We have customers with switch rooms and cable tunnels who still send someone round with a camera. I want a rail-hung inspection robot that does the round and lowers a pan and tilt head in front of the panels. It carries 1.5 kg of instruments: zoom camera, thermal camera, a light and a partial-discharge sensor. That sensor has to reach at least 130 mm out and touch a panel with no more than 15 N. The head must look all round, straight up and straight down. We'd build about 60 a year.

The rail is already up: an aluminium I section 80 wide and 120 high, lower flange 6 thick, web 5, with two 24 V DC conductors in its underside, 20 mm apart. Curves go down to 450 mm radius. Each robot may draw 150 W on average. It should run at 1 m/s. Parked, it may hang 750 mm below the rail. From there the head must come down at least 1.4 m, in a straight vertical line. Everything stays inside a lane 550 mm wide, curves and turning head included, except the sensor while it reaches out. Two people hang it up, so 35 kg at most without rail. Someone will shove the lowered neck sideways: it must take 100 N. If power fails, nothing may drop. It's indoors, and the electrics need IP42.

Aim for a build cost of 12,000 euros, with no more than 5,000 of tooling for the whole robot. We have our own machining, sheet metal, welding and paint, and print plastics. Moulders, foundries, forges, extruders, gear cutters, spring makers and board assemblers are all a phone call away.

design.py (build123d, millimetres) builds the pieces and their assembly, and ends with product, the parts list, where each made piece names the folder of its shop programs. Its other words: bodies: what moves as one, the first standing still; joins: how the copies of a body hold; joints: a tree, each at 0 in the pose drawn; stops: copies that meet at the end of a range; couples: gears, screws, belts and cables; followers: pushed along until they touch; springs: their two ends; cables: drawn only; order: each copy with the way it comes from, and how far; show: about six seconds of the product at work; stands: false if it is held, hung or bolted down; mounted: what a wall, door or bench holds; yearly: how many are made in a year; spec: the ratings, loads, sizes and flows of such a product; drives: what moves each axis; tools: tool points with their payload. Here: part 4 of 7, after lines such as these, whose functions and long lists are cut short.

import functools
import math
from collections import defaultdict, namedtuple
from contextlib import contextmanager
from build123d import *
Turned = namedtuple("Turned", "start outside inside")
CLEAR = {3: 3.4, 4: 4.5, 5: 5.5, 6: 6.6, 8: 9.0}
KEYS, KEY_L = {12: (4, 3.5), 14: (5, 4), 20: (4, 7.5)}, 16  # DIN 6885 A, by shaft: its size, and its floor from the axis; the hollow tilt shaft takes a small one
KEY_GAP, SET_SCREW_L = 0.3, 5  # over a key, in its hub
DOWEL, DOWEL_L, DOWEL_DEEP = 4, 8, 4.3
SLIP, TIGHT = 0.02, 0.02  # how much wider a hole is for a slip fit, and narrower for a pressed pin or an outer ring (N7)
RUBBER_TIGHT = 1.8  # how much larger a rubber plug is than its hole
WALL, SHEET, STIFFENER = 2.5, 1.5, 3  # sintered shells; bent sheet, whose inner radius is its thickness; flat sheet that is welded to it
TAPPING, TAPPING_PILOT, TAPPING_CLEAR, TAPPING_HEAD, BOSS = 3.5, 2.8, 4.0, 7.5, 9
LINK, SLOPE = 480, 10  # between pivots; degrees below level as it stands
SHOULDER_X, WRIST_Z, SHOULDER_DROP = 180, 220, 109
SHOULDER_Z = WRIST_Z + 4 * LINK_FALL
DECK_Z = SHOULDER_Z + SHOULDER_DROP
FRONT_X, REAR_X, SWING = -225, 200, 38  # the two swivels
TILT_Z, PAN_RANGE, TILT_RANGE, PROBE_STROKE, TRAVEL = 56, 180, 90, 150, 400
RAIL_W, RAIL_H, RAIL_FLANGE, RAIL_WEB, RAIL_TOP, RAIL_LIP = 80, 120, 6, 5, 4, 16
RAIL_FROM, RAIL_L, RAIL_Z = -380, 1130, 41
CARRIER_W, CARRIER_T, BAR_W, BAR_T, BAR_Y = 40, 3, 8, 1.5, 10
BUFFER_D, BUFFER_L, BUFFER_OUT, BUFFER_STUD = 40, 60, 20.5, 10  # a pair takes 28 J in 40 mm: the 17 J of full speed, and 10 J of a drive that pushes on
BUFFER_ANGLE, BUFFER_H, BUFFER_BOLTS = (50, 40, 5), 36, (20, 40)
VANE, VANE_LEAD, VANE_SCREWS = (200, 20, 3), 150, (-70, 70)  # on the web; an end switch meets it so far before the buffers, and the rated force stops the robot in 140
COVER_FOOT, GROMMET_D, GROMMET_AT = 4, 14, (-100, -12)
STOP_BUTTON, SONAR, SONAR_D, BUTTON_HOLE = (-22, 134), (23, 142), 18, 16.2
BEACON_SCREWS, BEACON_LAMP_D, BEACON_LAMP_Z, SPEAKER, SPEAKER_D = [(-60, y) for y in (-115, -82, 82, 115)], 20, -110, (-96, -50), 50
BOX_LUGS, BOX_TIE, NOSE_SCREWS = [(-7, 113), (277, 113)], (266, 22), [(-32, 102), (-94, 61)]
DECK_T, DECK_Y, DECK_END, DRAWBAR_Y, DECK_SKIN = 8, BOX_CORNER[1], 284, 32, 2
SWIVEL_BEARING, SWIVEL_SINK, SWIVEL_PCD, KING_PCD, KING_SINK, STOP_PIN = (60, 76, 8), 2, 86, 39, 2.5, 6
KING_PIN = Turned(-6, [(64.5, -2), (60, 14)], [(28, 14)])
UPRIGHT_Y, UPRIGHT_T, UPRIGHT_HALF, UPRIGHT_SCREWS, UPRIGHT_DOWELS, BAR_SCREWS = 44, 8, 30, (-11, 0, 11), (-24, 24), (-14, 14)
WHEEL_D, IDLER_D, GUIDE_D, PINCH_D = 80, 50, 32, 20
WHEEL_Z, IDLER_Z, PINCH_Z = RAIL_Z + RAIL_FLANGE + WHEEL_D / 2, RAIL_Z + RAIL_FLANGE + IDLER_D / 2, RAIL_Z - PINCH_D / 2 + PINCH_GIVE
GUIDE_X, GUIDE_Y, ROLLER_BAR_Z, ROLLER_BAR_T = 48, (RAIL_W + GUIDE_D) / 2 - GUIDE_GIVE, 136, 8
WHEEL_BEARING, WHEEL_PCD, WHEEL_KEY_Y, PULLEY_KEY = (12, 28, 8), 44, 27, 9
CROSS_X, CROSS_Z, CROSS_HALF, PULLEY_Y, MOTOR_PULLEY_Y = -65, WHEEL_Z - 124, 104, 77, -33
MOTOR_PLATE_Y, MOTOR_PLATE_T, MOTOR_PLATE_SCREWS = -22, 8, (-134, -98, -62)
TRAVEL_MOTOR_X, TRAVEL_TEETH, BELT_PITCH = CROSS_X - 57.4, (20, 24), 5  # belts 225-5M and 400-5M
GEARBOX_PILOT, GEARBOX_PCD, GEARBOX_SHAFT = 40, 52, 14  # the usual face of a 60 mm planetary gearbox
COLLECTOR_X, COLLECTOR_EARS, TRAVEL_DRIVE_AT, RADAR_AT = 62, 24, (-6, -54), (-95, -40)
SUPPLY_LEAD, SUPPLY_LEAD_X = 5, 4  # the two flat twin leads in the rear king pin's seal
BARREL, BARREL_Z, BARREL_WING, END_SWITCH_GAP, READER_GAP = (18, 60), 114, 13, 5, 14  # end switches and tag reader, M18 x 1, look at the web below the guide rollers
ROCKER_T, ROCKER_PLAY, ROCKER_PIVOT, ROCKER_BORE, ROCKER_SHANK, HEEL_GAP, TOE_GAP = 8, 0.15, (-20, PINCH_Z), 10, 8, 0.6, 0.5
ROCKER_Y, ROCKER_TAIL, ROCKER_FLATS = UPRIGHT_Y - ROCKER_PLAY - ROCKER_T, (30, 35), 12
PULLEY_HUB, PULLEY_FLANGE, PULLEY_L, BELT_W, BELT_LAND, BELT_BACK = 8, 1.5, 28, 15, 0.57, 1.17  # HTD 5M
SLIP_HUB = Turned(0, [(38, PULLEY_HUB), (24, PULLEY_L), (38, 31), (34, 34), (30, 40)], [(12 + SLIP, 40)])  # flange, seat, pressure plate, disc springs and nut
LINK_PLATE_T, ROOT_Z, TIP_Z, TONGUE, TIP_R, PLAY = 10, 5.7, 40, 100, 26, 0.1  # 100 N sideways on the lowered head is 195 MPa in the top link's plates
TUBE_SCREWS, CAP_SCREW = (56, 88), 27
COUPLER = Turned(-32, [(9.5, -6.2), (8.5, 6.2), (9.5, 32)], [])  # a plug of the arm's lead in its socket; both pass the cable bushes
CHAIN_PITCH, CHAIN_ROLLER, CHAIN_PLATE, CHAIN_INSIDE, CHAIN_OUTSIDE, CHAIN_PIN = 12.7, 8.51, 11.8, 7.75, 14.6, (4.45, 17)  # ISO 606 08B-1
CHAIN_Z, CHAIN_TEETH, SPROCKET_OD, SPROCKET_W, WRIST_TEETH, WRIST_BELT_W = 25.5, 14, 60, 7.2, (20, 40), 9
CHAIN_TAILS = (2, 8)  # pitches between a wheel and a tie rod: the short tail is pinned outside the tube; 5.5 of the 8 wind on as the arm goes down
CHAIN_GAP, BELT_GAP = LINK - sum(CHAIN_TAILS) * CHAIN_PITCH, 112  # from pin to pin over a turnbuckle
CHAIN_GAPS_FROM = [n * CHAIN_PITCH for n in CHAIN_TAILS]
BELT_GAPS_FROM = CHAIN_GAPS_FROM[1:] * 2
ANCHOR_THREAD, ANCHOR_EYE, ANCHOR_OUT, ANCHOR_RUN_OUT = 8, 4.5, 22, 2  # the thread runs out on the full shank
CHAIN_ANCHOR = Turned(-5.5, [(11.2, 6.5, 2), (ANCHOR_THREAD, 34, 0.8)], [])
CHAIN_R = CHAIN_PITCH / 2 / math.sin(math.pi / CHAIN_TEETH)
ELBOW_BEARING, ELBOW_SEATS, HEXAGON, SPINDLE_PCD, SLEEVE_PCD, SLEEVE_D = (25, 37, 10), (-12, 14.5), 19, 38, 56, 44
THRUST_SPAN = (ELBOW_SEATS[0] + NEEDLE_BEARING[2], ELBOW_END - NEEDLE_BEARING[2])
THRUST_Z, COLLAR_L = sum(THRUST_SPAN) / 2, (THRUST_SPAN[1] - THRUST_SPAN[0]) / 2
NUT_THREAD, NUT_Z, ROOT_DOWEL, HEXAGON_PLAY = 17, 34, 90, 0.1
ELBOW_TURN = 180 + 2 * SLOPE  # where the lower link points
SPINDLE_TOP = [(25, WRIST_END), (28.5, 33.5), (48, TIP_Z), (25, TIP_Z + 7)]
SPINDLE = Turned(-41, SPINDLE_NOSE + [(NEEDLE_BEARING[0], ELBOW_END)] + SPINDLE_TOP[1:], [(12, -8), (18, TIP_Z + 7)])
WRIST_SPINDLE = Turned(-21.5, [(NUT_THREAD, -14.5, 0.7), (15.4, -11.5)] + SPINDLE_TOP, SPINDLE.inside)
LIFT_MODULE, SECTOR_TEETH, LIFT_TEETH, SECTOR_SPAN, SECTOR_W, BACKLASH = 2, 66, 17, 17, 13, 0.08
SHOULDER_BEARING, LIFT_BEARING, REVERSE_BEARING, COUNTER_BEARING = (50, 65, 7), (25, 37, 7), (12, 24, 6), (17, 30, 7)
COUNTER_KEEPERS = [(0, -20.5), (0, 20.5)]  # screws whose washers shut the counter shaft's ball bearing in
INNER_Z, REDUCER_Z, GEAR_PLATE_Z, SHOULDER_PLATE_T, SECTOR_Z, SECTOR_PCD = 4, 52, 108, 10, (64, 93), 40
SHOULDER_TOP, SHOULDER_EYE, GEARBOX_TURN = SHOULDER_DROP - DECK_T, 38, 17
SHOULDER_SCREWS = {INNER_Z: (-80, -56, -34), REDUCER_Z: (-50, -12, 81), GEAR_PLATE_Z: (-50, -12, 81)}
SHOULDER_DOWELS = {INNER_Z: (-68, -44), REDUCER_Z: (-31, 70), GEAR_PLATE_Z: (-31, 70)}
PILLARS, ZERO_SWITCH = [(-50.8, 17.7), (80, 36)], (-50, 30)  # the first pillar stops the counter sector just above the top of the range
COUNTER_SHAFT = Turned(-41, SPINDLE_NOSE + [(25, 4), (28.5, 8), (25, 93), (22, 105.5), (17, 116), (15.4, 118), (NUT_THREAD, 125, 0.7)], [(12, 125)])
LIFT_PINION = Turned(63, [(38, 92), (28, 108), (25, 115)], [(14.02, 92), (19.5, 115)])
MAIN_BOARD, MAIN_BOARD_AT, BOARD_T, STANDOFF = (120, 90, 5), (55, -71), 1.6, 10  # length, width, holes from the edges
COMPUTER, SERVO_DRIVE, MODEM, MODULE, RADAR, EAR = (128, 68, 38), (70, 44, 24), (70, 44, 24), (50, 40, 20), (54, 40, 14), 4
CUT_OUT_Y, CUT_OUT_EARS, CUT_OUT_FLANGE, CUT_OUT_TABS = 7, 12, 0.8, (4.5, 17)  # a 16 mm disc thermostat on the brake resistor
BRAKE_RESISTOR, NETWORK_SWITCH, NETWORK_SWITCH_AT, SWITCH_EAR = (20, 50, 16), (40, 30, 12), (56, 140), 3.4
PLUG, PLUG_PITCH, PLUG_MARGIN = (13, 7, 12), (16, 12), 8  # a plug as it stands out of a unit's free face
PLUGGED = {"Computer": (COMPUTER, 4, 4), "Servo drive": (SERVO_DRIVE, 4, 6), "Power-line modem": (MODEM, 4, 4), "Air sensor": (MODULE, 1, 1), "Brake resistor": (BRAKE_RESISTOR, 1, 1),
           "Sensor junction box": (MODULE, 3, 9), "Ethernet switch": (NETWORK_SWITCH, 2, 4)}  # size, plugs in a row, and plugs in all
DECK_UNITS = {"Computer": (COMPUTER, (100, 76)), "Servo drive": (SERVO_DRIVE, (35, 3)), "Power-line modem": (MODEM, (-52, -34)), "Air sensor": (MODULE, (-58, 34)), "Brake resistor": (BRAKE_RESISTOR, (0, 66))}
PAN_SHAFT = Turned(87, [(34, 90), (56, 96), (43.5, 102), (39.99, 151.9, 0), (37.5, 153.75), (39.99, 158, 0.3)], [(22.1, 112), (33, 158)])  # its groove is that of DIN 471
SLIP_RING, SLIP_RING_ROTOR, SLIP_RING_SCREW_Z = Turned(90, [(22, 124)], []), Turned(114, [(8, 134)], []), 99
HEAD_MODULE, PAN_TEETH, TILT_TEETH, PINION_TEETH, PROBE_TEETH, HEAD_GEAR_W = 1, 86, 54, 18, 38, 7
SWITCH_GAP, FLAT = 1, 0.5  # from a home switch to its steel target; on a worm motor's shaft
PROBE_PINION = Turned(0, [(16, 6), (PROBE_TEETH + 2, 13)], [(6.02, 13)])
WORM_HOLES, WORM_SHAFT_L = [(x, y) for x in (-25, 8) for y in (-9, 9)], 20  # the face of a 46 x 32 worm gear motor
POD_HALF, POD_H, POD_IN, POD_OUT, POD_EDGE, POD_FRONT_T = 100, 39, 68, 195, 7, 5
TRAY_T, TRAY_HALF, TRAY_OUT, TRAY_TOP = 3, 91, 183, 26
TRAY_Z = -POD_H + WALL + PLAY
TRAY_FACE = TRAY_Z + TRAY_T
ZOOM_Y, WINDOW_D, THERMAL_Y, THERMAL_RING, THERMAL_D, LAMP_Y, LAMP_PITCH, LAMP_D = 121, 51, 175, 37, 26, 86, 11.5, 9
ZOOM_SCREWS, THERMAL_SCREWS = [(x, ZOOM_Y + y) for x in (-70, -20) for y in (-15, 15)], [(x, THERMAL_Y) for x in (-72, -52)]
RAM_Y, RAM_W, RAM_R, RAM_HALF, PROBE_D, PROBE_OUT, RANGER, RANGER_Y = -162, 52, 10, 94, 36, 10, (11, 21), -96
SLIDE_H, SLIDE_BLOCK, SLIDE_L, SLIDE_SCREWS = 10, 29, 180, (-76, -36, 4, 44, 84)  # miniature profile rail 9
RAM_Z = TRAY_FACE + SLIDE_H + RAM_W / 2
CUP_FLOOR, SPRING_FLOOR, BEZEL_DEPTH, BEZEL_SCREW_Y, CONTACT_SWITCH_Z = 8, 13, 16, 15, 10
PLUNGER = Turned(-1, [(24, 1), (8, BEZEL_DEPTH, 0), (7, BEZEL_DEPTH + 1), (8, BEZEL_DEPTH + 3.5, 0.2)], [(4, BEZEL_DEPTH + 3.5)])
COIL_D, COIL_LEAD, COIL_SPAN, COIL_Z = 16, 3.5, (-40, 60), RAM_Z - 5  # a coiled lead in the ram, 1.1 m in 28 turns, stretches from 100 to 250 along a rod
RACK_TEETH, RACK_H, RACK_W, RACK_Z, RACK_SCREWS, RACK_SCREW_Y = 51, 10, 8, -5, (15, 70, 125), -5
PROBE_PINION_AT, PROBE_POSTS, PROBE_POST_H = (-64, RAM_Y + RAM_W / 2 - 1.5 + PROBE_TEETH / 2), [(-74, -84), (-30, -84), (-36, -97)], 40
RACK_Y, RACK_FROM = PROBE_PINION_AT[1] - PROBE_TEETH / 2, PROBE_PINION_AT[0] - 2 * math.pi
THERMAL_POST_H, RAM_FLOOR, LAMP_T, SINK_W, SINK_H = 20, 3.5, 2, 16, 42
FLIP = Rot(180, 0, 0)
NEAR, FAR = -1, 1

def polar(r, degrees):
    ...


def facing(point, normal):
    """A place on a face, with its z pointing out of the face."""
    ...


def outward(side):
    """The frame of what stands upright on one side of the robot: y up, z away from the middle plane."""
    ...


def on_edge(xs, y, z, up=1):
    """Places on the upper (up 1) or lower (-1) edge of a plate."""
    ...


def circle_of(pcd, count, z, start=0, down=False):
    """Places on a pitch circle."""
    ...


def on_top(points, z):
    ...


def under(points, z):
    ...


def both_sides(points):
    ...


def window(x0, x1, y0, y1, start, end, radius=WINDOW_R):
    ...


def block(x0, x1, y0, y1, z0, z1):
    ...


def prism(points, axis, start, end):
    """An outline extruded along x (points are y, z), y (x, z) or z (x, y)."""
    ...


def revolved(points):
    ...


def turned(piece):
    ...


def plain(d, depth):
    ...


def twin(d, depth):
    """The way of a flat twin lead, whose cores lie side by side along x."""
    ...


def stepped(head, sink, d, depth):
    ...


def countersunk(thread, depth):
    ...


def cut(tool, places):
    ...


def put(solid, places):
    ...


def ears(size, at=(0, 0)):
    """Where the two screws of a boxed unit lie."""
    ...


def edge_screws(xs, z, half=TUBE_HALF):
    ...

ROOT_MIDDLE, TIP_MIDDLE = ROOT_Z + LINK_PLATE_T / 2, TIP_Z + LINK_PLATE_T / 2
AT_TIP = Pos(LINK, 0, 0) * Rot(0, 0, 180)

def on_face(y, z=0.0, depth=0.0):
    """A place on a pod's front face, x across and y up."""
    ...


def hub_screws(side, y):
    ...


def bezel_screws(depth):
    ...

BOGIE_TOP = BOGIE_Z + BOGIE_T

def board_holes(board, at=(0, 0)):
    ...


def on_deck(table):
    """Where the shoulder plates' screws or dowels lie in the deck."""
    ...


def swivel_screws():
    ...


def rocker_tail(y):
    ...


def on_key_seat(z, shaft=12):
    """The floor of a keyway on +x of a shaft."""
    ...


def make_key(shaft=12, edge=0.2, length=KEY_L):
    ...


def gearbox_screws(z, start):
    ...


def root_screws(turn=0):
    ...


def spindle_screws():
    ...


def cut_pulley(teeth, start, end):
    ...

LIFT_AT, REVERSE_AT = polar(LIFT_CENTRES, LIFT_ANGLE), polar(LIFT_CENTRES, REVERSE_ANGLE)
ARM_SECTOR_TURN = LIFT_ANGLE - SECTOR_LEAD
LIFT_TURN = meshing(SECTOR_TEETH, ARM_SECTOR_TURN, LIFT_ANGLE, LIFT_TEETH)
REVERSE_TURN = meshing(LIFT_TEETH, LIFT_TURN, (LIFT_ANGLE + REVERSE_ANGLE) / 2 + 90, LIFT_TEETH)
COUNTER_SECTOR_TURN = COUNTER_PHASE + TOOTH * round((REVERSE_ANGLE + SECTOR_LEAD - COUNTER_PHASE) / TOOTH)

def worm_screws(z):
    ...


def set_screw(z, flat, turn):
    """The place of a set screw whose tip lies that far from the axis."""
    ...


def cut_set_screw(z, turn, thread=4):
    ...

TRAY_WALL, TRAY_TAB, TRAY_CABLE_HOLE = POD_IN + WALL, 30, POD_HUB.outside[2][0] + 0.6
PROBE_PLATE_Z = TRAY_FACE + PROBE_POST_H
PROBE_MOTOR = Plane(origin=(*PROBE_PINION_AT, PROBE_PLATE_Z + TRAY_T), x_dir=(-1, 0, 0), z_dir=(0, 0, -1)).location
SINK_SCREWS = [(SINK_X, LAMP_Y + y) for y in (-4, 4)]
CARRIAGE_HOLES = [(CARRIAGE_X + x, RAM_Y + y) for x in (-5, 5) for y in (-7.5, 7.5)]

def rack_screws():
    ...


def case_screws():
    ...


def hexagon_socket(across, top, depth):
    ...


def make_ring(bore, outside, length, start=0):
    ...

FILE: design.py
def make_plunger_clip():
    with BuildPart() as clip:
        add(make_ring(PLUNGER.outside[2][0], 14, 0.9))
        add(block(0, 8, -2.9, 2.9, 0, 1), mode=Mode.SUBTRACT)
    return clip.part


def make_pan_circlip():
    groove, lug, back, gap, width = PAN_SHAFT.outside[4][0] / 2, 6, 4.4, 5.6, 5
    with BuildPart() as ring:
        with BuildSketch():
            with Locations((0, 0.2 * back)):
                Circle(groove + 0.8 * back)
            Rectangle(gap + 2 * width, groove + lug, align=(Align.CENTER, Align.MAX))
            Circle(groove + lug, mode=Mode.INTERSECT)
            Circle(groove, mode=Mode.SUBTRACT)
            Rectangle(gap, 2 * groove, align=(Align.CENTER, Align.MAX), mode=Mode.SUBTRACT)
            with Locations(*[(side * (gap + width) / 2, -groove - 2.8) for side in (-1, 1)]):
                Circle(1.25, mode=Mode.SUBTRACT)
        extrude(amount=1.75)
    return ring.part


BUSHES = {"Cable bush": (10, 12, 7, 18, 1), "Spindle bush": (16, 18, 12, 24, 1)}


def make_bush(bore, outside, length, flange, flange_t):
    """Its flange stands on z = 0."""
    tip = flange_t - length
    return revolved([(bore / 2, tip), (outside / 2 - 0.3, tip), (outside / 2, tip + 0.8), (outside / 2, 0), (flange / 2, 0), (flange / 2, flange_t), (bore / 2, flange_t)])


def make_king_pin_plug():
    r = (KING_PIN.inside[0][0] + RUBBER_TIGHT) / 2
    return revolved([(0, -8), (r - RUBBER_TIGHT, -8), (r, -5), (r, 0), (r + 2, 0), (r + 2, 1.5), (0, 1.5)])


def make_king_pin_seal():
    with BuildPart() as seal:
        add(make_king_pin_plug())
        cut(Rot(0, 0, 90) * twin(SUPPLY_LEAD, 10), on_top([(-SUPPLY_LEAD_X, 0), (SUPPLY_LEAD_X, 0)], 2))
    return seal.part


def make_grommet():
    r = GROMMET_D / 2
    return revolved([(r - 2, -2), (r + 2, -2), (r + 2, 0), (r, 0), (r, SHEET), (r + 0.8, SHEET), (r, SHEET + 2), (r - 2, SHEET + 2)])


def make_rail():
    half, web, top = RAIL_W / 2, RAIL_WEB / 2, RAIL_Z + RAIL_H
    side = [(CARRIER_W / 2, RAIL_Z + CARRIER_T), (CARRIER_W / 2, RAIL_Z), (half, RAIL_Z), (half, RAIL_Z + RAIL_FLANGE), (web, RAIL_Z + RAIL_FLANGE), (web, top - RAIL_TOP)]
    side += [(half - RAIL_TOP, top - RAIL_TOP), (half - RAIL_TOP, top - RAIL_LIP), (half, top - RAIL_LIP), (half, top)]
    with BuildPart() as rail:
        add(prism(side + [(-y, z) for y, z in side[::-1]], "x", RAIL_FROM, RAIL_FROM + RAIL_L))
        cut(plain(CLEAR[6], RAIL_WEB), [on_web(end, FAR) * at for end in (-1, 1) for at in buffer_bolts(0)])
        cut(plain(4, RAIL_WEB), vane_holes())
    return rail.part


def make_conductor(y=0):
    return block(RAIL_FROM, RAIL_FROM + RAIL_L, y - BAR_W / 2, y + BAR_W / 2, RAIL_Z, RAIL_Z + BAR_T)


def make_conductor_carrier():
    with BuildPart() as carrier:
        add(block(RAIL_FROM, RAIL_FROM + RAIL_L, -CARRIER_W / 2, CARRIER_W / 2, RAIL_Z, RAIL_Z + CARRIER_T))
        add([make_conductor(BAR_Y * side) for side in (NEAR, FAR)], mode=Mode.SUBTRACT)
    return carrier.part


BUFFER_X = {-1: FRONT_X - WHEEL_D / 2 - BUFFER_L, 1: REAR_X + TRAVEL + IDLER_D / 2 + BUFFER_L}

BUFFER_Z, BUFFER_SEAT = (WHEEL_Z + IDLER_Z) / 2, facing((0, 0, BUFFER_OUT), (-1, 0, 0))


def on_web(end, side):
    """The heel of a buffer's bracket, at the front (end -1) or the rear of the rail."""
    return Plane(origin=(BUFFER_X[end], RAIL_WEB / 2 * side, BUFFER_Z), x_dir=(end, 0, 0), z_dir=(0, side, 0)).location


def vane_place(end):
    """The front one (end -1) lies on the near side of the web, the rear one on the far side."""
    x = FRONT_X + GUIDE_X + TRAVEL * (end > 0) + (VANE[0] / 2 - VANE_LEAD) * end
    return Pos(x, 0, BARREL_Z) * outward(end) * Pos(0, 0, RAIL_WEB / 2)


def vane_screws(z):
    return on_top([(x, 0) for x in VANE_SCREWS], z)


def vane_holes():
    return [vane_place(end) * at for end in (-1, 1) for at in vane_screws(0)]


def make_end_vane():
    with BuildPart() as vane:
        Box(*VANE, align=(Align.CENTER, Align.CENTER, Align.MIN))
        cut(countersunk(4, VANE[2]), vane_screws(VANE[2]))
    return vane.part


def buffer_bolts(z):
    return on_top([(x, 0) for x in BUFFER_BOLTS], z)


def make_buffer_bracket():
    foot, leg, wall = BUFFER_ANGLE
    with BuildPart() as bracket:
        add(prism([(0, 0), (foot, 0), (foot, wall), (wall, wall), (wall, leg), (0, leg)], "y", -BUFFER_H / 2, BUFFER_H / 2))
        cut(plain(CLEAR[6], wall), buffer_bolts(wall))
        cut(plain(6, wall), [BUFFER_SEAT])
    return bracket.part


def make_buffer():
    return turned(Turned(-BUFFER_STUD, [(6, 0), (BUFFER_D, BUFFER_L, 1)], []))


def keyway(bore, start, end):
    size, floor = KEYS[bore]
    return block(0, floor + size + KEY_GAP, -size / 2, size / 2, start, end)


def make_drive_wheel():
    r = WHEEL_D / 2
    with BuildPart() as wheel:
        add(revolved([(6, 16), (12, 16), (12, 23), (r - 10, 23), (r - 10, 14), (r - 1, 14), (r, 15), (r, 35), (r - 1, 36), (r - 10, 36), (r - 10, 28), (12, 28), (12, 38), (6, 38)]))
        add(keyway(12, 16, 38), mode=Mode.SUBTRACT)
    return wheel.part


def make_roller_stud(roller):
    r, collar, end = roller.thread / 2, roller.thread / 2 + 3, roller.gap + roller.width
    with BuildPart() as stud:
        add(revolved([(0, -roller.stud), (r, -roller.stud), (r, 0), (collar, 0), (collar, roller.gap - 0.05), (r, roller.gap - 0.05), (r, end - 2), (collar, end - 2), (collar, end), (0, end)]))
        add(hexagon_socket(r, end, 3), mode=Mode.SUBTRACT)
    return stud.part


def make_roller_tyre(roller):
    end = roller.gap + roller.width
    return turned(Turned(roller.gap, [(roller.d, end, 1)], [(roller.thread + 0.1, end - 2.05, 0), (roller.thread + 6.2, end, 0)]))


def pitch_radius(teeth):
    return teeth * BELT_PITCH / math.pi / 2


def pulley_screws(bore):
    """One on the key, and one on the shaft."""
    return [set_screw(PULLEY_HUB / 2, sum(KEYS[bore]), 0), set_screw(PULLEY_HUB / 2, bore / 2, 90)]


def make_pulley(teeth, bore, outer_flange=True):
    d, face = 2 * (pitch_radius(teeth) - BELT_LAND), (PULLEY_HUB + PULLEY_FLANGE, PULLEY_L - PULLEY_FLANGE)
    rim = [(d, face[1])] + [(d + 5, PULLEY_L, 0)] * outer_flange
    with BuildPart() as pulley:
        add(turned(Turned(0, [(bore + 15, PULLEY_HUB), (d + 5, face[0], 0), *rim], [(bore + SLIP, rim[-1][1])])))
        cut_pulley(teeth, *face)
        add(keyway(bore, 0, PULLEY_L), mode=Mode.SUBTRACT)
        for turn in (0, 90):
            cut_set_screw(PULLEY_HUB / 2, turn, 5)
    return pulley.part


def make_slip_hub():
    with BuildPart() as hub:
        add(turned(SLIP_HUB))
        add(keyway(12, 0, SLIP_HUB.inside[0][1]), mode=Mode.SUBTRACT)
        for turn in (0, 90):
            cut_set_screw(PULLEY_HUB / 2, turn, 5)
    return hub.part


def make_slip_pulley():
    with BuildPart() as pulley:
        add(make_pulley(TRAVEL_TEETH[1], 12))
        split(bisect_by=Plane.XY.offset(PULLEY_HUB), keep=Keep.TOP)
        cut(plain(SLIP_HUB.outside[1][0] + PLAY, PULLEY_L), [FLIP])
    return pulley.part


def round_two_wheels(radii, centres, grown):
    """The outline that wraps two wheels on x."""
    r1, r2 = (r + grown for r in radii)
    touch = math.degrees(math.acos((r1 - r2) / centres))
    (x1, y1), (x2, y2) = polar(r1, touch), polar(r2, touch)
    with BuildSketch() as outline:
        with BuildLine():
            ThreePointArc((x1, y1), (-r1, 0), (x1, -y1))
            Line((x1, -y1), (centres + x2, -y2))
            ThreePointArc((centres + x2, -y2), (centres + r2, 0), (centres + x2, y2))
            Line((centres + x2, y2), (x1, y1))
        make_face()
    return outline.sketch


def band(radii, centres, inside, outside, middle, width):
    with BuildPart() as loop:
        with BuildSketch(Plane.XY.offset(middle - width / 2)):
            add(round_two_wheels(radii, centres, outside))
            add(round_two_wheels(radii, centres, -inside), mode=Mode.SUBTRACT)
        extrude(amount=width, dir=(0, 0, 1))
    return loop.part


def make_belt(teeth, centres, width):
    """Without its teeth"""
    return band([pitch_radius(n) for n in teeth], centres, BELT_LAND, BELT_BACK, 0, width)


def strand_gaps(radii, starts):
    """In each strand of a link's loop, the first pin of its turnbuckle, with x along the strand. One sets the next link's angle, the other the tension."""
    slant = math.degrees(math.asin((radii[1] - radii[0]) / LINK))
    return [Rot(0, 0, slant * side) * Pos(start, radii[0] * side, 0) for side, start in zip((-1, 1), starts)]


def both_pins(gaps, length):
    """Each with x pointing into its gap."""
    return [at for first in gaps for at in (first, first * Pos(length, 0, 0) * Rot(0, 0, 180))]


CHAIN_PINS = both_pins(strand_gaps([CHAIN_R] * 2, CHAIN_GAPS_FROM), CHAIN_GAP)
BELT_PINS = both_pins(strand_gaps([pitch_radius(n) for n in WRIST_TEETH], BELT_GAPS_FROM), BELT_GAP)


def cut_forks(pins, length):
    """Takes the gaps out of a loop, and leaves a fork with its pin at each end."""
    fork = CHAIN_ANCHOR.outside[0][0] / 2 + PLAY
    cut(block(5, length - 5, -8, 8, -8, 8), pins[::2])
    cut(block(-6, 6, -8, 8, -fork, fork), pins)
    put(plain(*CHAIN_PIN), [at * Pos(0, 0, CHAIN_PIN[1] / 2) for at in pins])


def make_lift_chain():
    """Rollers at their pitch between plates that are drawn as bands, with a connecting link at each end of both lengths"""
    wrap = [polar(CHAIN_R, 90 + 360 * k / CHAIN_TEETH) for k in range(CHAIN_TEETH // 2 + 1)]
    wrap += [(CHAIN_PITCH * (k + 1), CHAIN_R * side) for side, count in zip((-1, 1), CHAIN_TAILS) for k in range(count - 1)]
    pins, plate_t = wrap + [(LINK - x, -y) for x, y in wrap], (CHAIN_OUTSIDE - CHAIN_INSIDE) / 2
    with BuildPart() as chain:
        add([band([CHAIN_R] * 2, LINK, CHAIN_PLATE / 2, CHAIN_PLATE / 2, side * (CHAIN_INSIDE + plate_t) / 2, plate_t) for side in (-1, 1)])
        cut_forks(CHAIN_PINS, CHAIN_GAP)
        put(plain(CHAIN_ROLLER, CHAIN_INSIDE), on_top(pins, CHAIN_INSIDE / 2))
        put(plain(*CHAIN_PIN), on_top(pins, CHAIN_PIN[1] / 2))
    return chain.part


def make_wrist_belt():
    """Two lengths, each end crimped into a clevis."""
    with BuildPart() as belt:
        add(make_belt(WRIST_TEETH, LINK, WRIST_BELT_W))
        put(block(-24, 5, -4, 4, -CHAIN_OUTSIDE / 2, CHAIN_OUTSIDE / 2), BELT_PINS)
        cut_forks(BELT_PINS, BELT_GAP)
    return belt.part


def make_servo_case(gearbox, motor, length):
    """A 60 mm planetary gearbox on a servo motor with brake and encoder; its flange lies on z = 0."""
    with BuildPart() as case:
        add(turned(Turned(-gearbox, [(60, 0), (GEARBOX_PILOT, 3)], [])))
        add(window(-motor / 2, motor / 2, -motor / 2, motor / 2, -length, -gearbox, 5))
        add([block(-8, 8, motor / 2, motor / 2 + 10, z, z + 16) for z in (12 - length, 44 - length)])  # encoder and power sockets
        cut(plain(GEARBOX_SHAFT + 3.1, 23), on_top([(0, 0)], 3))
        cut(plain(5, 13), gearbox_screws(0, 45))
    return case.part


def make_travel_motor_shaft():
    start = MOTOR_PLATE_Y - MOTOR_PULLEY_Y
    with BuildPart() as shaft:
        add(turned(Turned(-20, [(GEARBOX_SHAFT + 3, start), (GEARBOX_SHAFT, start + 26)], [])))
        put(make_key(GEARBOX_SHAFT), [on_key_seat(start + PULLEY_KEY, GEARBOX_SHAFT)])
    return shaft.part


LIFT_SHAFT_END = LIFT_PINION.inside[0][1] - REDUCER_Z - 0.5


def make_lift_motor_shaft():
    start = LIFT_PINION.start - REDUCER_Z
    with BuildPart() as shaft:
        add(turned(Turned(-20, [(GEARBOX_SHAFT + 3, start), (GEARBOX_SHAFT, LIFT_SHAFT_END)], [])))
        add(block(4, 9, -2.5, 2.5, start + 2, start + 27))  # its key, DIN 6885 5 x 5 x 25
        cut(plain(6, 17), on_top([(0, 0)], LIFT_SHAFT_END))
    return shaft.part


def make_worm_motor_case():
    with BuildPart() as case:
        add(window(-31.5, 14.5, -16, 16, -25, 0, 3))
        put(plain(24.4, 41), [facing((-31.5, 0, -12.5), (1, 0, 0))])  # motor and encoder
        put(plain(10, 0.8), on_top([(0, 0)], 0.8))
        cut(plain(6.06, 15.8), on_top([(0, 0)], 0.8))
        cut(plain(3, 8), worm_screws(0))
    return case.part


def make_worm_motor_shaft():
    with BuildPart() as shaft:
        add(turned(Turned(-15, [(6, WORM_SHAFT_L)], [])))
        add(block(3 - FLAT, 4, -3, 3, 2, WORM_SHAFT_L), mode=Mode.SUBTRACT)
    return shaft.part


def boxed_unit(size, ear_t, hole):
    """A case on z = 0 with two ears."""
    length, width, height = size
    with BuildPart() as unit:
        add(window(-length / 2, length / 2, -width / 2, width / 2, 0, height, 2))
        add(window(-length / 2 - 2 * EAR, length / 2 + 2 * EAR, -6, 6, 0, ear_t, 3))
        cut(plain(hole, ear_t), on_top(ears(size), ear_t))
    return unit.part


def make_boxed_sensor(size, ear_t=2, hole=CLEAR[3]):
    """With a keyed socket in its -y side."""
    with BuildPart() as unit:
        add(boxed_unit(size, ear_t, hole))
        with Locations((0, -size[1] / 2, size[2] / 2)):
            Box(PLUG[0], 10, PLUG[1], mode=Mode.SUBTRACT)
    return unit.part


def plug_tips(name):
    (_, width, height), columns, count = PLUGGED[name]
    return [(PLUG_PITCH[0] * (k % columns - (columns - 1) / 2), PLUG_MARGIN + PLUG_PITCH[1] * (k // columns) - width / 2, height + PLUG[2]) for k in range(count)]


def make_plugged_unit(name, ear_t=2):
    """With the keyed plugs of its leads in the face that lies away from its mount."""
    with BuildPart() as unit:
        add(boxed_unit(PLUGGED[name][0], ear_t, CLEAR[3]))
        with Locations(*plug_tips(name)):
            Box(*PLUG, align=(Align.CENTER, Align.CENTER, Align.MAX))
    return unit.part


ON_RESISTOR = Pos(0, CUT_OUT_Y, BRAKE_RESISTOR[2])


def cut_out_screws(z):
    return on_top(both_sides([(0, CUT_OUT_EARS)]), z)


def make_brake_resistor():
    with BuildPart() as resistor:
        add(make_plugged_unit("Brake resistor"))
        cut(plain(3, 6), [ON_RESISTOR * at for at in cut_out_screws(0)])
    return resistor.part


def make_thermal_cut_out():
    x, top = CUT_OUT_TABS
    with BuildPart() as switch:
        add([turned(Turned(0, [(16, 11)], [])), window(-4, 4, -CUT_OUT_EARS - 4, CUT_OUT_EARS + 4, 0, CUT_OUT_FLANGE, 3)])
        add([block(x * side - 0.4, x * side + 0.4, -3.15, 3.15, 10, top) for side in (-1, 1)])
        cut(plain(CLEAR[3], CUT_OUT_FLANGE), cut_out_screws(CUT_OUT_FLANGE))
    return switch.part


def make_collector():
    """Holds two sprung brushes."""
    with BuildPart() as holder:
        add(block(-15, 15, -18, 18, 0, 15))
        add(window(-7, 7, -COLLECTOR_EARS - 5, COLLECTOR_EARS + 5, 0, 4, 3))
        add([Pos(0, BAR_Y * side, 0) * make_brush() for side in (NEAR, FAR)], mode=Mode.SUBTRACT)
        cut(plain(CLEAR[4], 4), on_top(both_sides([(0, COLLECTOR_EARS)]), 4))
    return holder.part


def make_brush():
    top = RAIL_Z - BOGIE_TOP
    return prism([(-12, 6), (12, 6), (12, top - 2), (9, top), (-9, top), (-12, top - 2)], "y", -3.5, 3.5)


def make_stop_button_body():
    with BuildPart() as body:
        add(turned(Turned(-9.5, [(16, 0), (20, 5, 1)], [])))
        cut(plain(13.4, 10), on_top([(0, 0)], 5))
    return body.part


def make_stop_button_head():
    with BuildPart() as head:
        with Locations((0, 0, 20)):
            Cylinder(15, 14)
        fillet(head.edges().group_by(Axis.Z)[-1], 7)
        fillet(head.edges().group_by(Axis.Z)[0], 1.5)
        put(plain(13.1, 9), on_top([(0, 0)], 13))
    return head.part


def make_stop_button_contacts():
    with BuildPart() as contacts:
        add([window(-10, 10, -10, 10, -15.5, -9.5, 2), block(-8.6, 8.6, -8.9, 8.9, -28, -15.5)])
        with Locations((0, 0, -31)), GridLocations(8.8, 13.3, 2, 2):
            Box(2.8, 0.5, 6)
    return contacts.part


def make_ultrasonic_sensor():
    return turned(Turned(-40, [(SONAR_D, 0), (SONAR_D + 4, 2), (SONAR_D, 9, 3)], []))


def make_barrel_sensor():
    """Its face lies on z = 0."""
    return turned(Turned(0, [(*BARREL, 1)], []))


def make_beacon_lamp():
    return turned(Turned(-18, [(BEACON_LAMP_D, 0), (BEACON_LAMP_D + 4, 2), (BEACON_LAMP_D - 4, 16, 4)], []))


def make_loudspeaker():
    return revolved([(0, 5), (8, 5), (SPEAKER_D / 2 - 3, 0), (SPEAKER_D / 2, 0), (SPEAKER_D / 2, 2.5), (13, 10), (13, 17), (0, 17)])


def make_proximity_switch():
    """Its face lies on z = 0."""
    with BuildPart() as switch:
        put(plain(5, 25), [Location()])
    return switch.part


def make_slip_ring():
    top = SLIP_RING.outside[0][1]
    with BuildPart() as capsule:
        add(turned(SLIP_RING))
        cut(plain(SLIP_RING_ROTOR.outside[0][0] + PLAY, top - SLIP_RING_ROTOR.start), on_top([(0, 0)], top))
    return capsule.part


def make_slip_ring_rotor():
    """Its sleeved lead holds it still."""
    return turned(SLIP_RING_ROTOR)


def make_lead_coupler():
    return turned(COUPLER)


def make_coiled_lead():
    return make_ring(COIL_D - 2 * COIL_LEAD, COIL_D, COIL_SPAN[1] - COIL_SPAN[0])


def make_zoom_camera():
    with BuildPart() as camera:
        add(window(-88, -4, ZOOM_Y - 25, ZOOM_Y + 25, TRAY_FACE, 27, 3))
        put(plain(46, 6), [on_face(ZOOM_Y, 0, POD_FRONT_T + 1)])
        cut(plain(36, 2), [on_face(ZOOM_Y, 0, POD_FRONT_T + 1)])
        cut(plain(3, 6), under(ZOOM_SCREWS, TRAY_FACE))
    return camera.part


THERMAL_HALF = -TRAY_FACE - THERMAL_POST_H


def make_thermal_core():
    with BuildPart() as core:
        add(block(-80, -44, THERMAL_Y - THERMAL_HALF, THERMAL_Y + THERMAL_HALF, -THERMAL_HALF, THERMAL_HALF))
        put(plain(18, 14), [on_face(THERMAL_Y, 0, POD_FRONT_T + 1)])
        cut(plain(3, 7), under(THERMAL_SCREWS, -THERMAL_HALF))
    return core.part


def make_lamp():
    """Three lenses on an aluminium board, whose face lies on z = 0."""
    with BuildPart() as lamp:
        add(window(-8, 8, -20, 20, -LAMP_T, 0, 3))
        put(turned(Turned(0, [(LAMP_D, POD_FRONT_T - 0.5, 1.5)], [])), on_top([(0, LAMP_PITCH * k) for k in (-1, 0, 1)], 0))
    return lamp.part


def make_slide_rail():
    with BuildPart() as rail:
        add(block(RAM_HALF - SLIDE_L, RAM_HALF, RAM_Y - 4.5, RAM_Y + 4.5, TRAY_FACE, TRAY_FACE + 6.5))
        add([block(-POD_HALF, POD_HALF, RAM_Y + 3.8 * side, RAM_Y + 5 * side, TRAY_FACE + 3.4, TRAY_FACE + 5) for side in (NEAR, FAR)], mode=Mode.SUBTRACT)  # ball tracks
        cut(stepped(6, 3.5, 3.5, 6.5), on_top([(x, RAM_Y) for x in SLIDE_SCREWS], TRAY_FACE + 6.5))
    return rail.part


def make_slide_carriage():
    half = [(10, 2), (10, SLIDE_H), (-10, SLIDE_H), (-10, 2)]
    track = [(4.55, 2), (4.55, 3.45), (3.85, 3.45), (3.85, 4.95), (4.55, 4.95), (4.55, 6.55)]
    with BuildPart() as carriage:
        add(prism([(RAM_Y + y, TRAY_FACE + z) for y, z in half + [(-y, z) for y, z in track] + track[::-1]], "x", RAM_HALF - SLIDE_BLOCK, RAM_HALF))
        cut(plain(3, 3), on_top(CARRIAGE_HOLES, TRAY_FACE + SLIDE_H))
    return carriage.part


def make_discharge_sensor():
    return revolved([(0, 0), (PROBE_D / 2, 0), (PROBE_D / 2, PROBE_OUT - 2), (PROBE_D / 2 - 2, PROBE_OUT), (7, PROBE_OUT), (7, PROBE_OUT - 4), (0, PROBE_OUT - 4)])


def make_distance_sensor():
    return block(-RANGER[0] / 2, RANGER[0] / 2, -RANGER[1] / 2, RANGER[1] / 2, -13, 0)


def make_disc(d, thickness):
    return turned(Turned(0, [(d, thickness, 0.2)], []))


# ================================================================ Where each piece lies, what it moves with, and when it is fitted

PLACES, BODIES, JOINS, FASTENERS, OPEN_STEPS = defaultdict(list), defaultdict(list), [], {}, [[]]
UP, DOWN = (0, 0, 1), (0, 0, -1)


def point(frame, *at):
    return [round(v, 3) for v in (frame * Pos(*at)).position]


def heading(frame, way=UP):
    return [round(v, 5) for v in (frame * Pos(*way)).position - frame.position]


def lay(name, place, body):
    PLACES[name].append(place)
    BODIES[body].append(f"{name}-{len(PLACES[name])}")
    return BODIES[body][-1]


def step(copies, frame, way, travel):
    """way: where they come from, in that frame; a list of moves; or how a belt or chain is put on."""
    how = {"in_place": way} if isinstance(way, str) else {"path": [heading(frame, move) for move in way]} if isinstance(way, list) else {"from": heading(frame, way), "travel": travel}
    OPEN_STEPS[-1].append({"put": copies, **how})


def fit(name, place, body, way=UP, travel=60, join=None):
    """One copy in a step of its own. join: the copy that it is pressed into or glued on, and which of the two."""
    copy = lay(name, place, body)
    step([copy], place, way, travel)
    if join:
        JOINS.append([copy, *join])
    return copy


def fit_all(name, frame, places, body, travel=40, join=None):
    """Small parts, each along its own axis."""
    ways = defaultdict(list)
    for at in places:
        ways[tuple(heading(frame * at))].append(lay(name, frame * at, body))
    OPEN_STEPS[-1] += [{"put": copies, "from": list(way), "travel": travel} for way, copies in ways.items()]
    JOINS.extend([copy, *join] for copies in ways.values() for copy in copies if join)


def fit_unit(parts, place, way=UP, travel=60):
    """The parts of one bought unit, each with its body."""
    copies = [lay(name, place, body) for name, body in parts]
    step(copies, place, way, travel)
    return copies


def fasten(kind, d, length, frame, places, body, sunk=12):
    name = f"{kind} {d}x{length}" if kind == "Tapping screw" else f"{kind} M{d}x{length}"
    FASTENERS[name] = (kind, d, length)
    fit_all(name, frame, places, body, length + sunk)


cap_screws, countersunk_screws, button_screws = (functools.partial(fasten, kind) for kind in ("Cap screw", "Countersunk screw", "Button screw"))
tapping_screws, set_screws = functools.partial(fasten, "Tapping screw", TAPPING), functools.partial(fasten, "Set screw", 4, SET_SCREW_L)


def dowels(frame, mouths, body, pressed_in):
    fit_all("Dowel", frame, [at * Pos(0, 0, -DOWEL_DEEP) for at in mouths], body, 20, (pressed_in, "press"))


def bearing(name, place, housing, housing_body, shaft_body, way):
    inner, outer = fit_unit([(f"{name} inner ring", shaft_body), (f"{name} outer ring", housing_body)], place, way, 30)
    JOINS.append([outer, housing, "press"])
    return inner


def bearing_on_shaft(name, place, shaft, housing_body, shaft_body):
    """Pressed on by its inner ring; the outer ring slides into its seat."""
    inner, _ = fit_unit([(f"{name} inner ring", shaft_body), (f"{name} outer ring", housing_body)], place, UP, 70)
    JOINS.append([inner, shaft, "press"])


@contextmanager
def group(name, frame, way, travel=120):
    """What is built aside first."""
    OPEN_STEPS.append([])
    yield
    steps = OPEN_STEPS.pop()
    OPEN_STEPS[-1].append({"group": name, "steps": steps})
    step([f"@{name}"], frame, way, travel)


CARRIAGE, FRONT, REAR = (Pos(x, 0, DECK_Z) for x in (0, FRONT_X, REAR_X))
SHOULDER = Pos(SHOULDER_X, 0, SHOULDER_Z) * outward(NEAR)
TO_LOWER_LINK = Rot(0, 0, ELBOW_TURN) * FLIP
ELBOWS, LINKS = [SHOULDER * Rot(0, 0, -SLOPE)], []  # ELBOWS[n] lies at the tip of link n
for _ in range(4):
    LINKS.append(ELBOWS[-1] * TO_LOWER_LINK)
    ELBOWS.append(LINKS[-1] * Pos(LINK, 0, 0))
WRIST, HEAD, PODS = Pos(SHOULDER_X, 0, WRIST_Z) * outward(FAR), Pos(SHOULDER_X, 0, 0), Pos(SHOULDER_X, 0, TILT_Z)
SIDES = {"near": NEAR, "far": FAR}
TARGET = DOWEL_L - HEAD_GEAR_W  # how far the pin for a home switch stands out of its gear
ROLLERS, ROCKERS, NAMED = [], [], {}  # each roller's and rocker's body, carrier, place and tyre; copies that the joints speak of


def fit_roller(kind, place, carrier):
    body = f"{kind.lower()} {len(PLACES[f'{kind} stud']) + 1}"
    _, tyre = fit_unit([(f"{kind} stud", carrier), (f"{kind} tyre", body)], place, UP, 30)
    ROLLERS.append((body, carrier, place, tyre))
    return tyre


def fit_pinch_roller(frame, carrier):
    body, pivot = f"pinch rocker {len(ROCKERS) + 1}", frame * Pos(*ROCKER_PIVOT)
    with group(body, frame, DOWN, 40):
        rocker = fit("Pinch rocker", frame, body)
        fit("Dowel", frame * rocker_tail(ROCKER_TAIL[1]), body, UP, 20, (rocker, "press"))
        ROCKERS.append((body, carrier, frame, fit_roller("Pinch roller", frame * Pos(0, PINCH_Z, ROCKER_Y) * FLIP, body)))
    fit("Rocker pin", pivot, carrier, DOWN, 40)
    fit("Rocker washer", pivot * Pos(0, 0, UPRIGHT_Y + UPRIGHT_T), carrier, UP, 20)
    fit("Rocker nut", pivot * Pos(0, 0, UPRIGHT_Y + UPRIGHT_T + 1.6), carrier, UP, 20)


def barrel_face(side, x, gap):
    """Of a sensor on a drive upright, so far from a vane or tag."""
    return FRONT * Pos(x, 0, BARREL_Z) * outward(side) * Pos(0, 0, RAIL_WEB / 2 + VANE[2] + gap)


def fit_barrel(name, side, x, gap, wall_y=UPRIGHT_Y, wall=UPRIGHT_T):
    hole = FRONT * Pos(x, 0, BARREL_Z) * outward(side)
    fit(name, barrel_face(side, x, gap), "front bogie")
    fit_all("Sensor nut", hole, [Pos(0, 0, wall_y) * FLIP, Pos(0, 0, wall_y + wall)], "front bogie")


def fit_bush(name, mouth, body, pressed_in):
    """Keeps a cable off the edge of a bore."""
    fit(name, mouth, body, UP, BUSHES[name][2] + 2, (pressed_in, "press"))


def fit_boxed_unit(name, size, place, body, way=UP):
    fit(name, place, body, way)
    cap_screws(3, 8, place, on_top(ears(size), 2), body)


def fit_board(name, board, place, body):
    """place: the middle of the face that carries its standoffs. Gives the places of its screws."""
    fit_all("Board standoff", place, on_top(board_holes(board), 0), body)
    fit(name, place * Pos(0, 0, STANDOFF), body)
    return [place * at for at in on_top(board_holes(board), STANDOFF + BOARD_T)]


def fit_home_switch(place, body, way, plate_face):
    """place: its face. plate_face: how far behind it the lock nut bears."""
    fit("Home switch", place, body, way)
    fit("Switch nut", place * Pos(0, 0, -plate_face) * FLIP, body, UP, 25 - plate_face + 2)


def fit_pulley(name, bore, place, body, travel=60):
    """The travel motor's shaft comes with its key."""
    if bore != GEARBOX_SHAFT:
        fit("Key", place * on_key_seat(PULLEY_KEY), body, UP, 20)
    pulley = fit(name, place, body, UP, travel)
    fasten("Set screw", 5, SET_SCREW_L, place, pulley_screws(bore), body)
    return pulley


def screws_in_slots(points):
    fit_all("Slot washer", FRONT, on_top(points, BOGIE_TOP), "front bogie")
    cap_screws(5, 16, FRONT, on_top(points, BOGIE_TOP + 1), "front bogie")


def build_deck():
    fit("Deck", CARRIAGE, "chassis")
    for frame, bogie in ((FRONT, "front bogie"), (REAR, "rear bogie")):
        with group(f"swivel of {bogie}", frame, UP):
            housing = fit("Swivel housing", frame, "chassis")
            bearing("Swivel bearing", frame * Pos(0, 0, -SWIVEL_SINK), housing, "chassis", bogie, DOWN)
            NAMED[bogie, "pin"] = fit("Stop pin", frame * Pos(-SWIVEL_PCD / 2, 0, 0), "chassis", join=(housing, "press"))
        cap_screws(4, 16, frame, swivel_screws(), "chassis")
        king_pin = fit("King pin", frame, bogie, DOWN)
        fit("Swivel spacer", frame, bogie)
        fit("King pin seal" if frame is REAR else "King pin plug", frame * Pos(0, 0, KING_PIN.start) * FLIP, bogie, UP, 20, (king_pin, "press"))
    fit_all("Case standoff", Location(), fit_board("Main board", MAIN_BOARD, CARRIAGE * Pos(*MAIN_BOARD_AT, -DECK_T) * FLIP, "chassis"), "chassis")
    fit("Board case", CARRIAGE, "chassis", DOWN)
    fit("Board lid", CARRIAGE, "chassis", DOWN)
    cap_screws(3, 6, CARRIAGE, case_screws(), "chassis")
    for name, (size, at) in DECK_UNITS.items():
        fit_boxed_unit(name, size, CARRIAGE * Pos(*at, -DECK_T) * FLIP * Rot(0, 0, 180 * (at[1] > 0)), "chassis")
    cut_out = PLACES["Brake resistor"][0] * ON_RESISTOR
    fit("Thermal cut-out", cut_out, "chassis")
    cap_screws(3, 6, cut_out, cut_out_screws(CUT_OUT_FLANGE), "chassis")
    fit("Nose", CARRIAGE, "chassis", DOWN, 80)
    tapping_screws(19, CARRIAGE, on_top(both_sides(NOSE_SCREWS), 0), "chassis")

def build_link(n):
    """Tube, plates and spindle of link n."""
    frame, body = LINKS[n - 1], f"link {n}"
    tube = fit("Link tube", frame, body)
    fit("Root plate", frame, body, (-1, 0, 0), TONGUE, (tube, "glue"))  # toughened epoxy; the screws are tightened when it has set
    countersunk_screws(4, 10, frame, edge_screws(TUBE_SCREWS, ROOT_MIDDLE), body)
    fit("Tip plate", frame * AT_TIP, body, (-1, 0, 0), TONGUE, (tube, "glue"))
    countersunk_screws(4, 10, frame * AT_TIP, edge_screws(TUBE_SCREWS, TIP_MIDDLE), body)
    with group(f"spindle of {body}", frame, DOWN):
        pin = NAMED["spindle", n] = fit("Elbow spindle" if n < 4 else "Wrist spindle", ELBOWS[n], body)
        fit_bush("Spindle bush", ELBOWS[n] * Pos(0, 0, SPINDLE_TOP[-1][1]), body, pin)
        dowels(ELBOWS[n], circle_of(SPINDLE_PCD, 1, TIP_Z), body, pin)
    cap_screws(5, 12, frame * AT_TIP, spindle_screws(), body)


def build_sleeve(name, elbow, body, spindle_body):
    sleeve_copy = fit(name, elbow, body)
    dowels(elbow, circle_of(SLEEVE_PCD, 1, -ROOT_Z, ELBOW_TURN - ROOT_DOWEL, down=True), body, sleeve_copy)
    foot, top = (elbow * Pos(0, 0, z) for z in ELBOW_SEATS)
    if name == "Shoulder sleeve":
        bearing("Needle bearing", foot, sleeve_copy, body, spindle_body, DOWN)
    elif name == "Elbow sleeve":
        for collar_z, seat_z, way in ((THRUST_SPAN[0], ELBOW_SEATS[0], DOWN), (THRUST_Z, THRUST_SPAN[1], UP)):
            fit("Thrust collar", elbow * Pos(0, 0, collar_z), spindle_body, way)  # with lithium grease, which the bearings' seals keep in
            bearing("Needle bearing", elbow * Pos(0, 0, seat_z), sleeve_copy, body, spindle_body, way)
    else:
        bearing("Elbow bearing", foot, sleeve_copy, body, spindle_body, DOWN)
        fit("Bearing spacer", elbow, spindle_body)
        bearing("Needle bearing", top, sleeve_copy, body, spindle_body, UP)
    return sleeve_copy


def build_shoulder():
    with group("shoulder", CARRIAGE, DOWN, 200):
        build_sleeve("Shoulder sleeve", ELBOWS[0], "link 1", "counter shaft")
        for name, z, seat_z, way in (("Inner shoulder plate", INNER_Z, INNER_Z, DOWN), ("Reducer plate", REDUCER_Z, REDUCER_Z + SHOULDER_PLATE_T - SHOULDER_BEARING[2], UP)):
            with group(name.lower(), SHOULDER, UP):
                cheek = fit(name, SHOULDER, "chassis")
                bearing("Shoulder bearing", SHOULDER * Pos(0, 0, seat_z), cheek, "chassis", "link 1", way)
                dowels(SHOULDER, on_edge(SHOULDER_DOWELS[z], SHOULDER_TOP, z + SHOULDER_PLATE_T / 2), "chassis", cheek)
        face = REDUCER_Z + SHOULDER_PLATE_T
        bearing("Pinion bearing", SHOULDER * Pos(*REVERSE_AT, face - REVERSE_BEARING[2]), cheek, "chassis", "reverse pinion", UP)
        motor = SHOULDER * Pos(*LIFT_AT, REDUCER_Z)
        step([lay("Lift motor", motor * Rot(0, 0, GEARBOX_TURN + 45), "chassis"), lay("Lift motor shaft", motor * Rot(0, 0, LIFT_TURN), "lift pinion")], motor, DOWN, 120)
        cap_screws(5, 16, motor, gearbox_screws(SHOULDER_PLATE_T - 5.5, GEARBOX_TURN), "chassis")
        NAMED["spindle", 0] = fit("Counter shaft", ELBOWS[0], "counter shaft", UP, 180)
        sector = SHOULDER * Rot(0, 0, ARM_SECTOR_TURN)
        dowels(sector, circle_of(SECTOR_PCD, 1, face, 30), "link 1", "Shoulder sleeve-1")
        fit("Arm sector", sector, "link 1", UP, 80)
        cap_screws(5, 20, sector, circle_of(SECTOR_PCD, 6, SECTOR_Z[0] + SECTOR_W - 5), "link 1")
        lift = SHOULDER * Pos(*LIFT_AT) * Rot(0, 0, LIFT_TURN)
        fit("Lift pinion", lift, "lift pinion")
        fit("Pinion washer", lift * Pos(0, 0, LIFT_PINION.inside[0][1]), "lift pinion")
        cap_screws(6, 16, lift, on_top([(0, 0)], LIFT_PINION.inside[0][1] + 1.6), "lift pinion")
        fit("Reverse pinion", SHOULDER * Pos(*REVERSE_AT) * Rot(0, 0, REVERSE_TURN), "reverse pinion")
        fit("Counter sector", SHOULDER * Rot(0, 0, COUNTER_SECTOR_TURN), "counter shaft")
        fit("Counter spacer", SHOULDER, "counter shaft")
        fit_all("Pillar", SHOULDER, on_top(PILLARS, 0), "chassis", 70)
        outside = GEAR_PLATE_Z + SHOULDER_PLATE_T
        with group("gear plate", SHOULDER, UP):
            cheek = fit("Gear plate", SHOULDER, "chassis")
            bearing("Counter bearing", SHOULDER * Pos(0, 0, outside - COUNTER_BEARING[2]), cheek, "chassis", "counter shaft", UP)
            bearing("Lift bearing", SHOULDER * Pos(*LIFT_AT, GEAR_PLATE_Z), cheek, "chassis", "lift pinion", DOWN)
            bearing("Pinion bearing", SHOULDER * Pos(*REVERSE_AT, GEAR_PLATE_Z), cheek, "chassis", "reverse pinion", DOWN)
            dowels(SHOULDER, on_edge(SHOULDER_DOWELS[GEAR_PLATE_Z], SHOULDER_TOP, outside - SHOULDER_PLATE_T / 2), "chassis", cheek)
            fit_home_switch(SHOULDER * Pos(*ZERO_SWITCH, GEAR_PLATE_Z - 1) * FLIP, "chassis", DOWN, SHOULDER_PLATE_T + 1)
        cap_screws(6, 65, SHOULDER, on_top(PILLARS, outside), "chassis")
        fit_all("Wheel washer", SHOULDER, on_top(COUNTER_KEEPERS, outside), "chassis")
        cap_screws(5, 10, SHOULDER, on_top(COUNTER_KEEPERS, outside + 1), "chassis")
        fit("Counter shim", SHOULDER * Pos(0, 0, outside), "counter shaft")
        fit("Spindle nut", SHOULDER * Pos(0, 0, outside + 2), "counter shaft")
        fit_bush("Cable bush", SHOULDER * Pos(0, 0, COUNTER_SHAFT.outside[-1][1]), "counter shaft", NAMED["spindle", 0])
    countersunk_screws(5, 16, CARRIAGE, on_top(on_deck(SHOULDER_SCREWS), 0), "chassis")


def fit_turnbuckles(n):
    """Each is pushed into the tube slack, with its chain's long tail on it. It is set and locked through the hatch, while the folded arm lies in its jig.

    One nut locks it: the chain keeps both anchors from turning.
    """
    frame, body = LINKS[n - 1] * Pos(0, 0, CHAIN_Z), f"link {n}"
    rod, pairs = ("Tie rod", (CHAIN_PINS[1::-1], CHAIN_PINS[2:])) if n < 4 else ("Belt turnbuckle", (BELT_PINS[:2], BELT_PINS[2:]))
    for strand, pins in zip(("first", "second"), pairs):
        right, left = (frame * at * Rot(0, 90, 0) for at in pins)
        with group(f"{strand} turnbuckle of {body}", frame, (1, 0, 0), LINK):
            fit(rod, right * Pos(0, 0, ANCHOR_OUT), body)
            fit("Left-hand anchor", left, body, DOWN, 30)
            with group(f"{strand} anchor of {body}", right, DOWN, 30):
                fit("Right-hand anchor", right, body)
                fit("Anchor nut", right * Pos(0, 0, ANCHOR_OUT) * FLIP, body, DOWN, 30)


def build_arm():
    """Each link hangs on the one above; its chain is closed round the sleeve of the next."""
    for n, frame in enumerate(LINKS, 1):
        body, above = f"link {n}", f"link {n - 1}" if n > 1 else "counter shaft"
        with group(body, frame, UP):
            build_link(n)
        cap_screws(5, 12, frame, root_screws(), body)
        fit_turnbuckles(n)
        NAMED["anchor", n] = fit("Anchor sprocket" if n < 4 else "Anchor pulley", frame, f"anchor {n}" if n > 1 else above)
        if n == 4:
            fit("Belt washer", frame * Pos(0, 0, NUT_Z) * FLIP, above, DOWN)
        fit("Spindle nut", frame * Pos(0, 0, NUT_Z), above)
        fit_bush("Cable bush", frame * Pos(0, 0, -SPINDLE.start), above, NAMED["spindle", n - 1])
        with group(f"sleeve under {body}", frame, DOWN):
            NAMED["sleeve", n] = build_sleeve("Elbow sleeve" if n < 4 else "Wrist sleeve", ELBOWS[n], f"link {n + 1}" if n < 4 else "wrist", body)
        NAMED["loop", n] = fit("Lift chain" if n < 4 else "Wrist belt", frame * Pos(0, 0, CHAIN_Z), body, "threaded")
    fit("Wrist washer", ELBOWS[4] * Pos(0, 0, ELBOW_SEATS[0]) * FLIP, "link 4")
    fit("Spindle nut", ELBOWS[4] * Pos(0, 0, WRIST_SPINDLE.outside[0][1]) * FLIP, "link 4")
    fit_bush("Cable bush", ELBOWS[4] * Pos(0, 0, WRIST_SPINDLE.start) * FLIP, "link 4", NAMED["spindle", 4])


def fit_worm_motor(name, place, shaft_place, body, shaft_body, grip, way=DOWN):
    step([lay(name, place, body), lay(f"{name} shaft", shaft_place, shaft_body)], place, way, 60)
    cap_screws(3, grip + 5, place, worm_screws(grip), body)


def fit_pinion(name, place, body):
    copy = fit(name, place, body)
    set_screws(place, [set_screw(3, 3 - FLAT, 0)], body)
    return copy


def fit_tray(name, side):
    tray = fit(name, PODS, "pods")
    fit_all("Clinch nut M4", PODS, [at * FLIP for at in hub_screws(side, TRAY_WALL + TRAY_T)], "pods", 20, (tray, "press"))


def fill_camera_pod():
    with group("camera tray", PODS, (0, 1, 0), 140):
        fit_tray("Camera tray", FAR)
        fit("Lamp heat sink", PODS, "pods")
        fit("Zoom camera", PODS, "pods")
        fit("Ethernet switch", PODS * Pos(*NETWORK_SWITCH_AT, TRAY_FACE), "pods")
        cap_screws(3, 6, PODS, on_top(ears(NETWORK_SWITCH, NETWORK_SWITCH_AT), TRAY_FACE + SWITCH_EAR), "pods")
        with group("thermal camera", PODS, UP):
            fit("Thermal core", PODS, "pods")
            fit_all("Camera standoff", PODS, under(THERMAL_SCREWS, -THERMAL_HALF), "pods")
        countersunk_screws(3, 8, PODS, under(ZOOM_SCREWS + THERMAL_SCREWS + SINK_SCREWS, TRAY_Z), "pods")


def fill_probe_pod():
    with group("probe tray", PODS, (0, -1, 0), 140):
        fit_tray("Probe tray", NEAR)
        fit_unit([("Slide rail", "pods"), ("Slide carriage", "ram")], PODS)
        cap_screws(3, 6, PODS, on_top([(x, RAM_Y) for x in SLIDE_SCREWS], TRAY_FACE + 3), "pods")
        OPEN_STEPS[-1][-1]["aside"] = {"Slide carriage-1": [-18, 0, 0]}
        with group("ram", PODS, UP):
            ram = fit("Probe ram", PODS, "ram")
            fit_all("Threaded insert", PODS, bezel_screws(BEZEL_DEPTH), "ram", 20, (ram, "press"))
            fit("Probe rack", PODS * Pos(RACK_FROM, RACK_Y, RACK_Z), "ram", (0, 1, 0))
            cap_screws(3, 12, PODS, rack_screws(), "ram")
        cap_screws(3, 6, PODS, on_top(CARRIAGE_HOLES, TRAY_FACE + SLIDE_H + RAM_FLOOR), "ram")
        fit("Coiled lead", PODS * facing((COIL_SPAN[0], RAM_Y, COIL_Z), (1, 0, 0)), "pods", UP, 150)
        fit_all("Motor standoff", PODS, on_top(PROBE_POSTS, TRAY_FACE), "pods")
        countersunk_screws(3, 8, PODS, under(PROBE_POSTS, TRAY_Z), "pods")
        with group("probe drive", PODS, [(0, 4, 0), (0, 0, 70)]):
            fit("Probe motor plate", PODS, "pods")
            pinion_place = PODS * Pos(*PROBE_PINION_AT, RACK_Z + 0.5 - PROBE_PINION.outside[0][1]) * Rot(0, 0, -90)
            fit_worm_motor("Slow worm motor", PODS * PROBE_MOTOR, PODS * PROBE_MOTOR * Rot(0, 0, -90), "pods", "probe pinion", TRAY_T)
            fit("Probe pinion", pinion_place, "probe pinion", DOWN)
            set_screws(pinion_place, [set_screw(3, 3 - FLAT, 0)], "probe pinion")
        cap_screws(3, 8, PODS, on_top(PROBE_POSTS, PROBE_PLATE_Z + TRAY_T), "pods")


def build_probe_tip():
    inward = PODS * on_face(RAM_Y, RAM_Z) * FLIP
    with group("probe tip", inward, DOWN, 60):
        bezel = fit("Probe bezel", PODS, "ram")
        fit("Probe spring", inward * Pos(0, 0, PLUNGER.outside[0][1]), "ram", DOWN)
        plunger = fit("Probe plunger", inward, "plunger", DOWN)
        fit("Plunger clip", inward * Pos(0, 0, BEZEL_DEPTH), "plunger", (-1, 0, 0), 20, (plunger, "snap"))
        fit("Contact switch", PODS * on_face(RAM_Y, RAM_Z + CONTACT_SWITCH_Z, CUP_FLOOR + 0.2), "ram", DOWN, join=(bezel, "glue"))
    cap_screws(3, 10, PODS, bezel_screws(CUP_FLOOR + 3.5), "ram")
    fit("Discharge sensor", PODS * on_face(RAM_Y, RAM_Z, PLUNGER.start), "plunger", join=(plunger, "glue"))
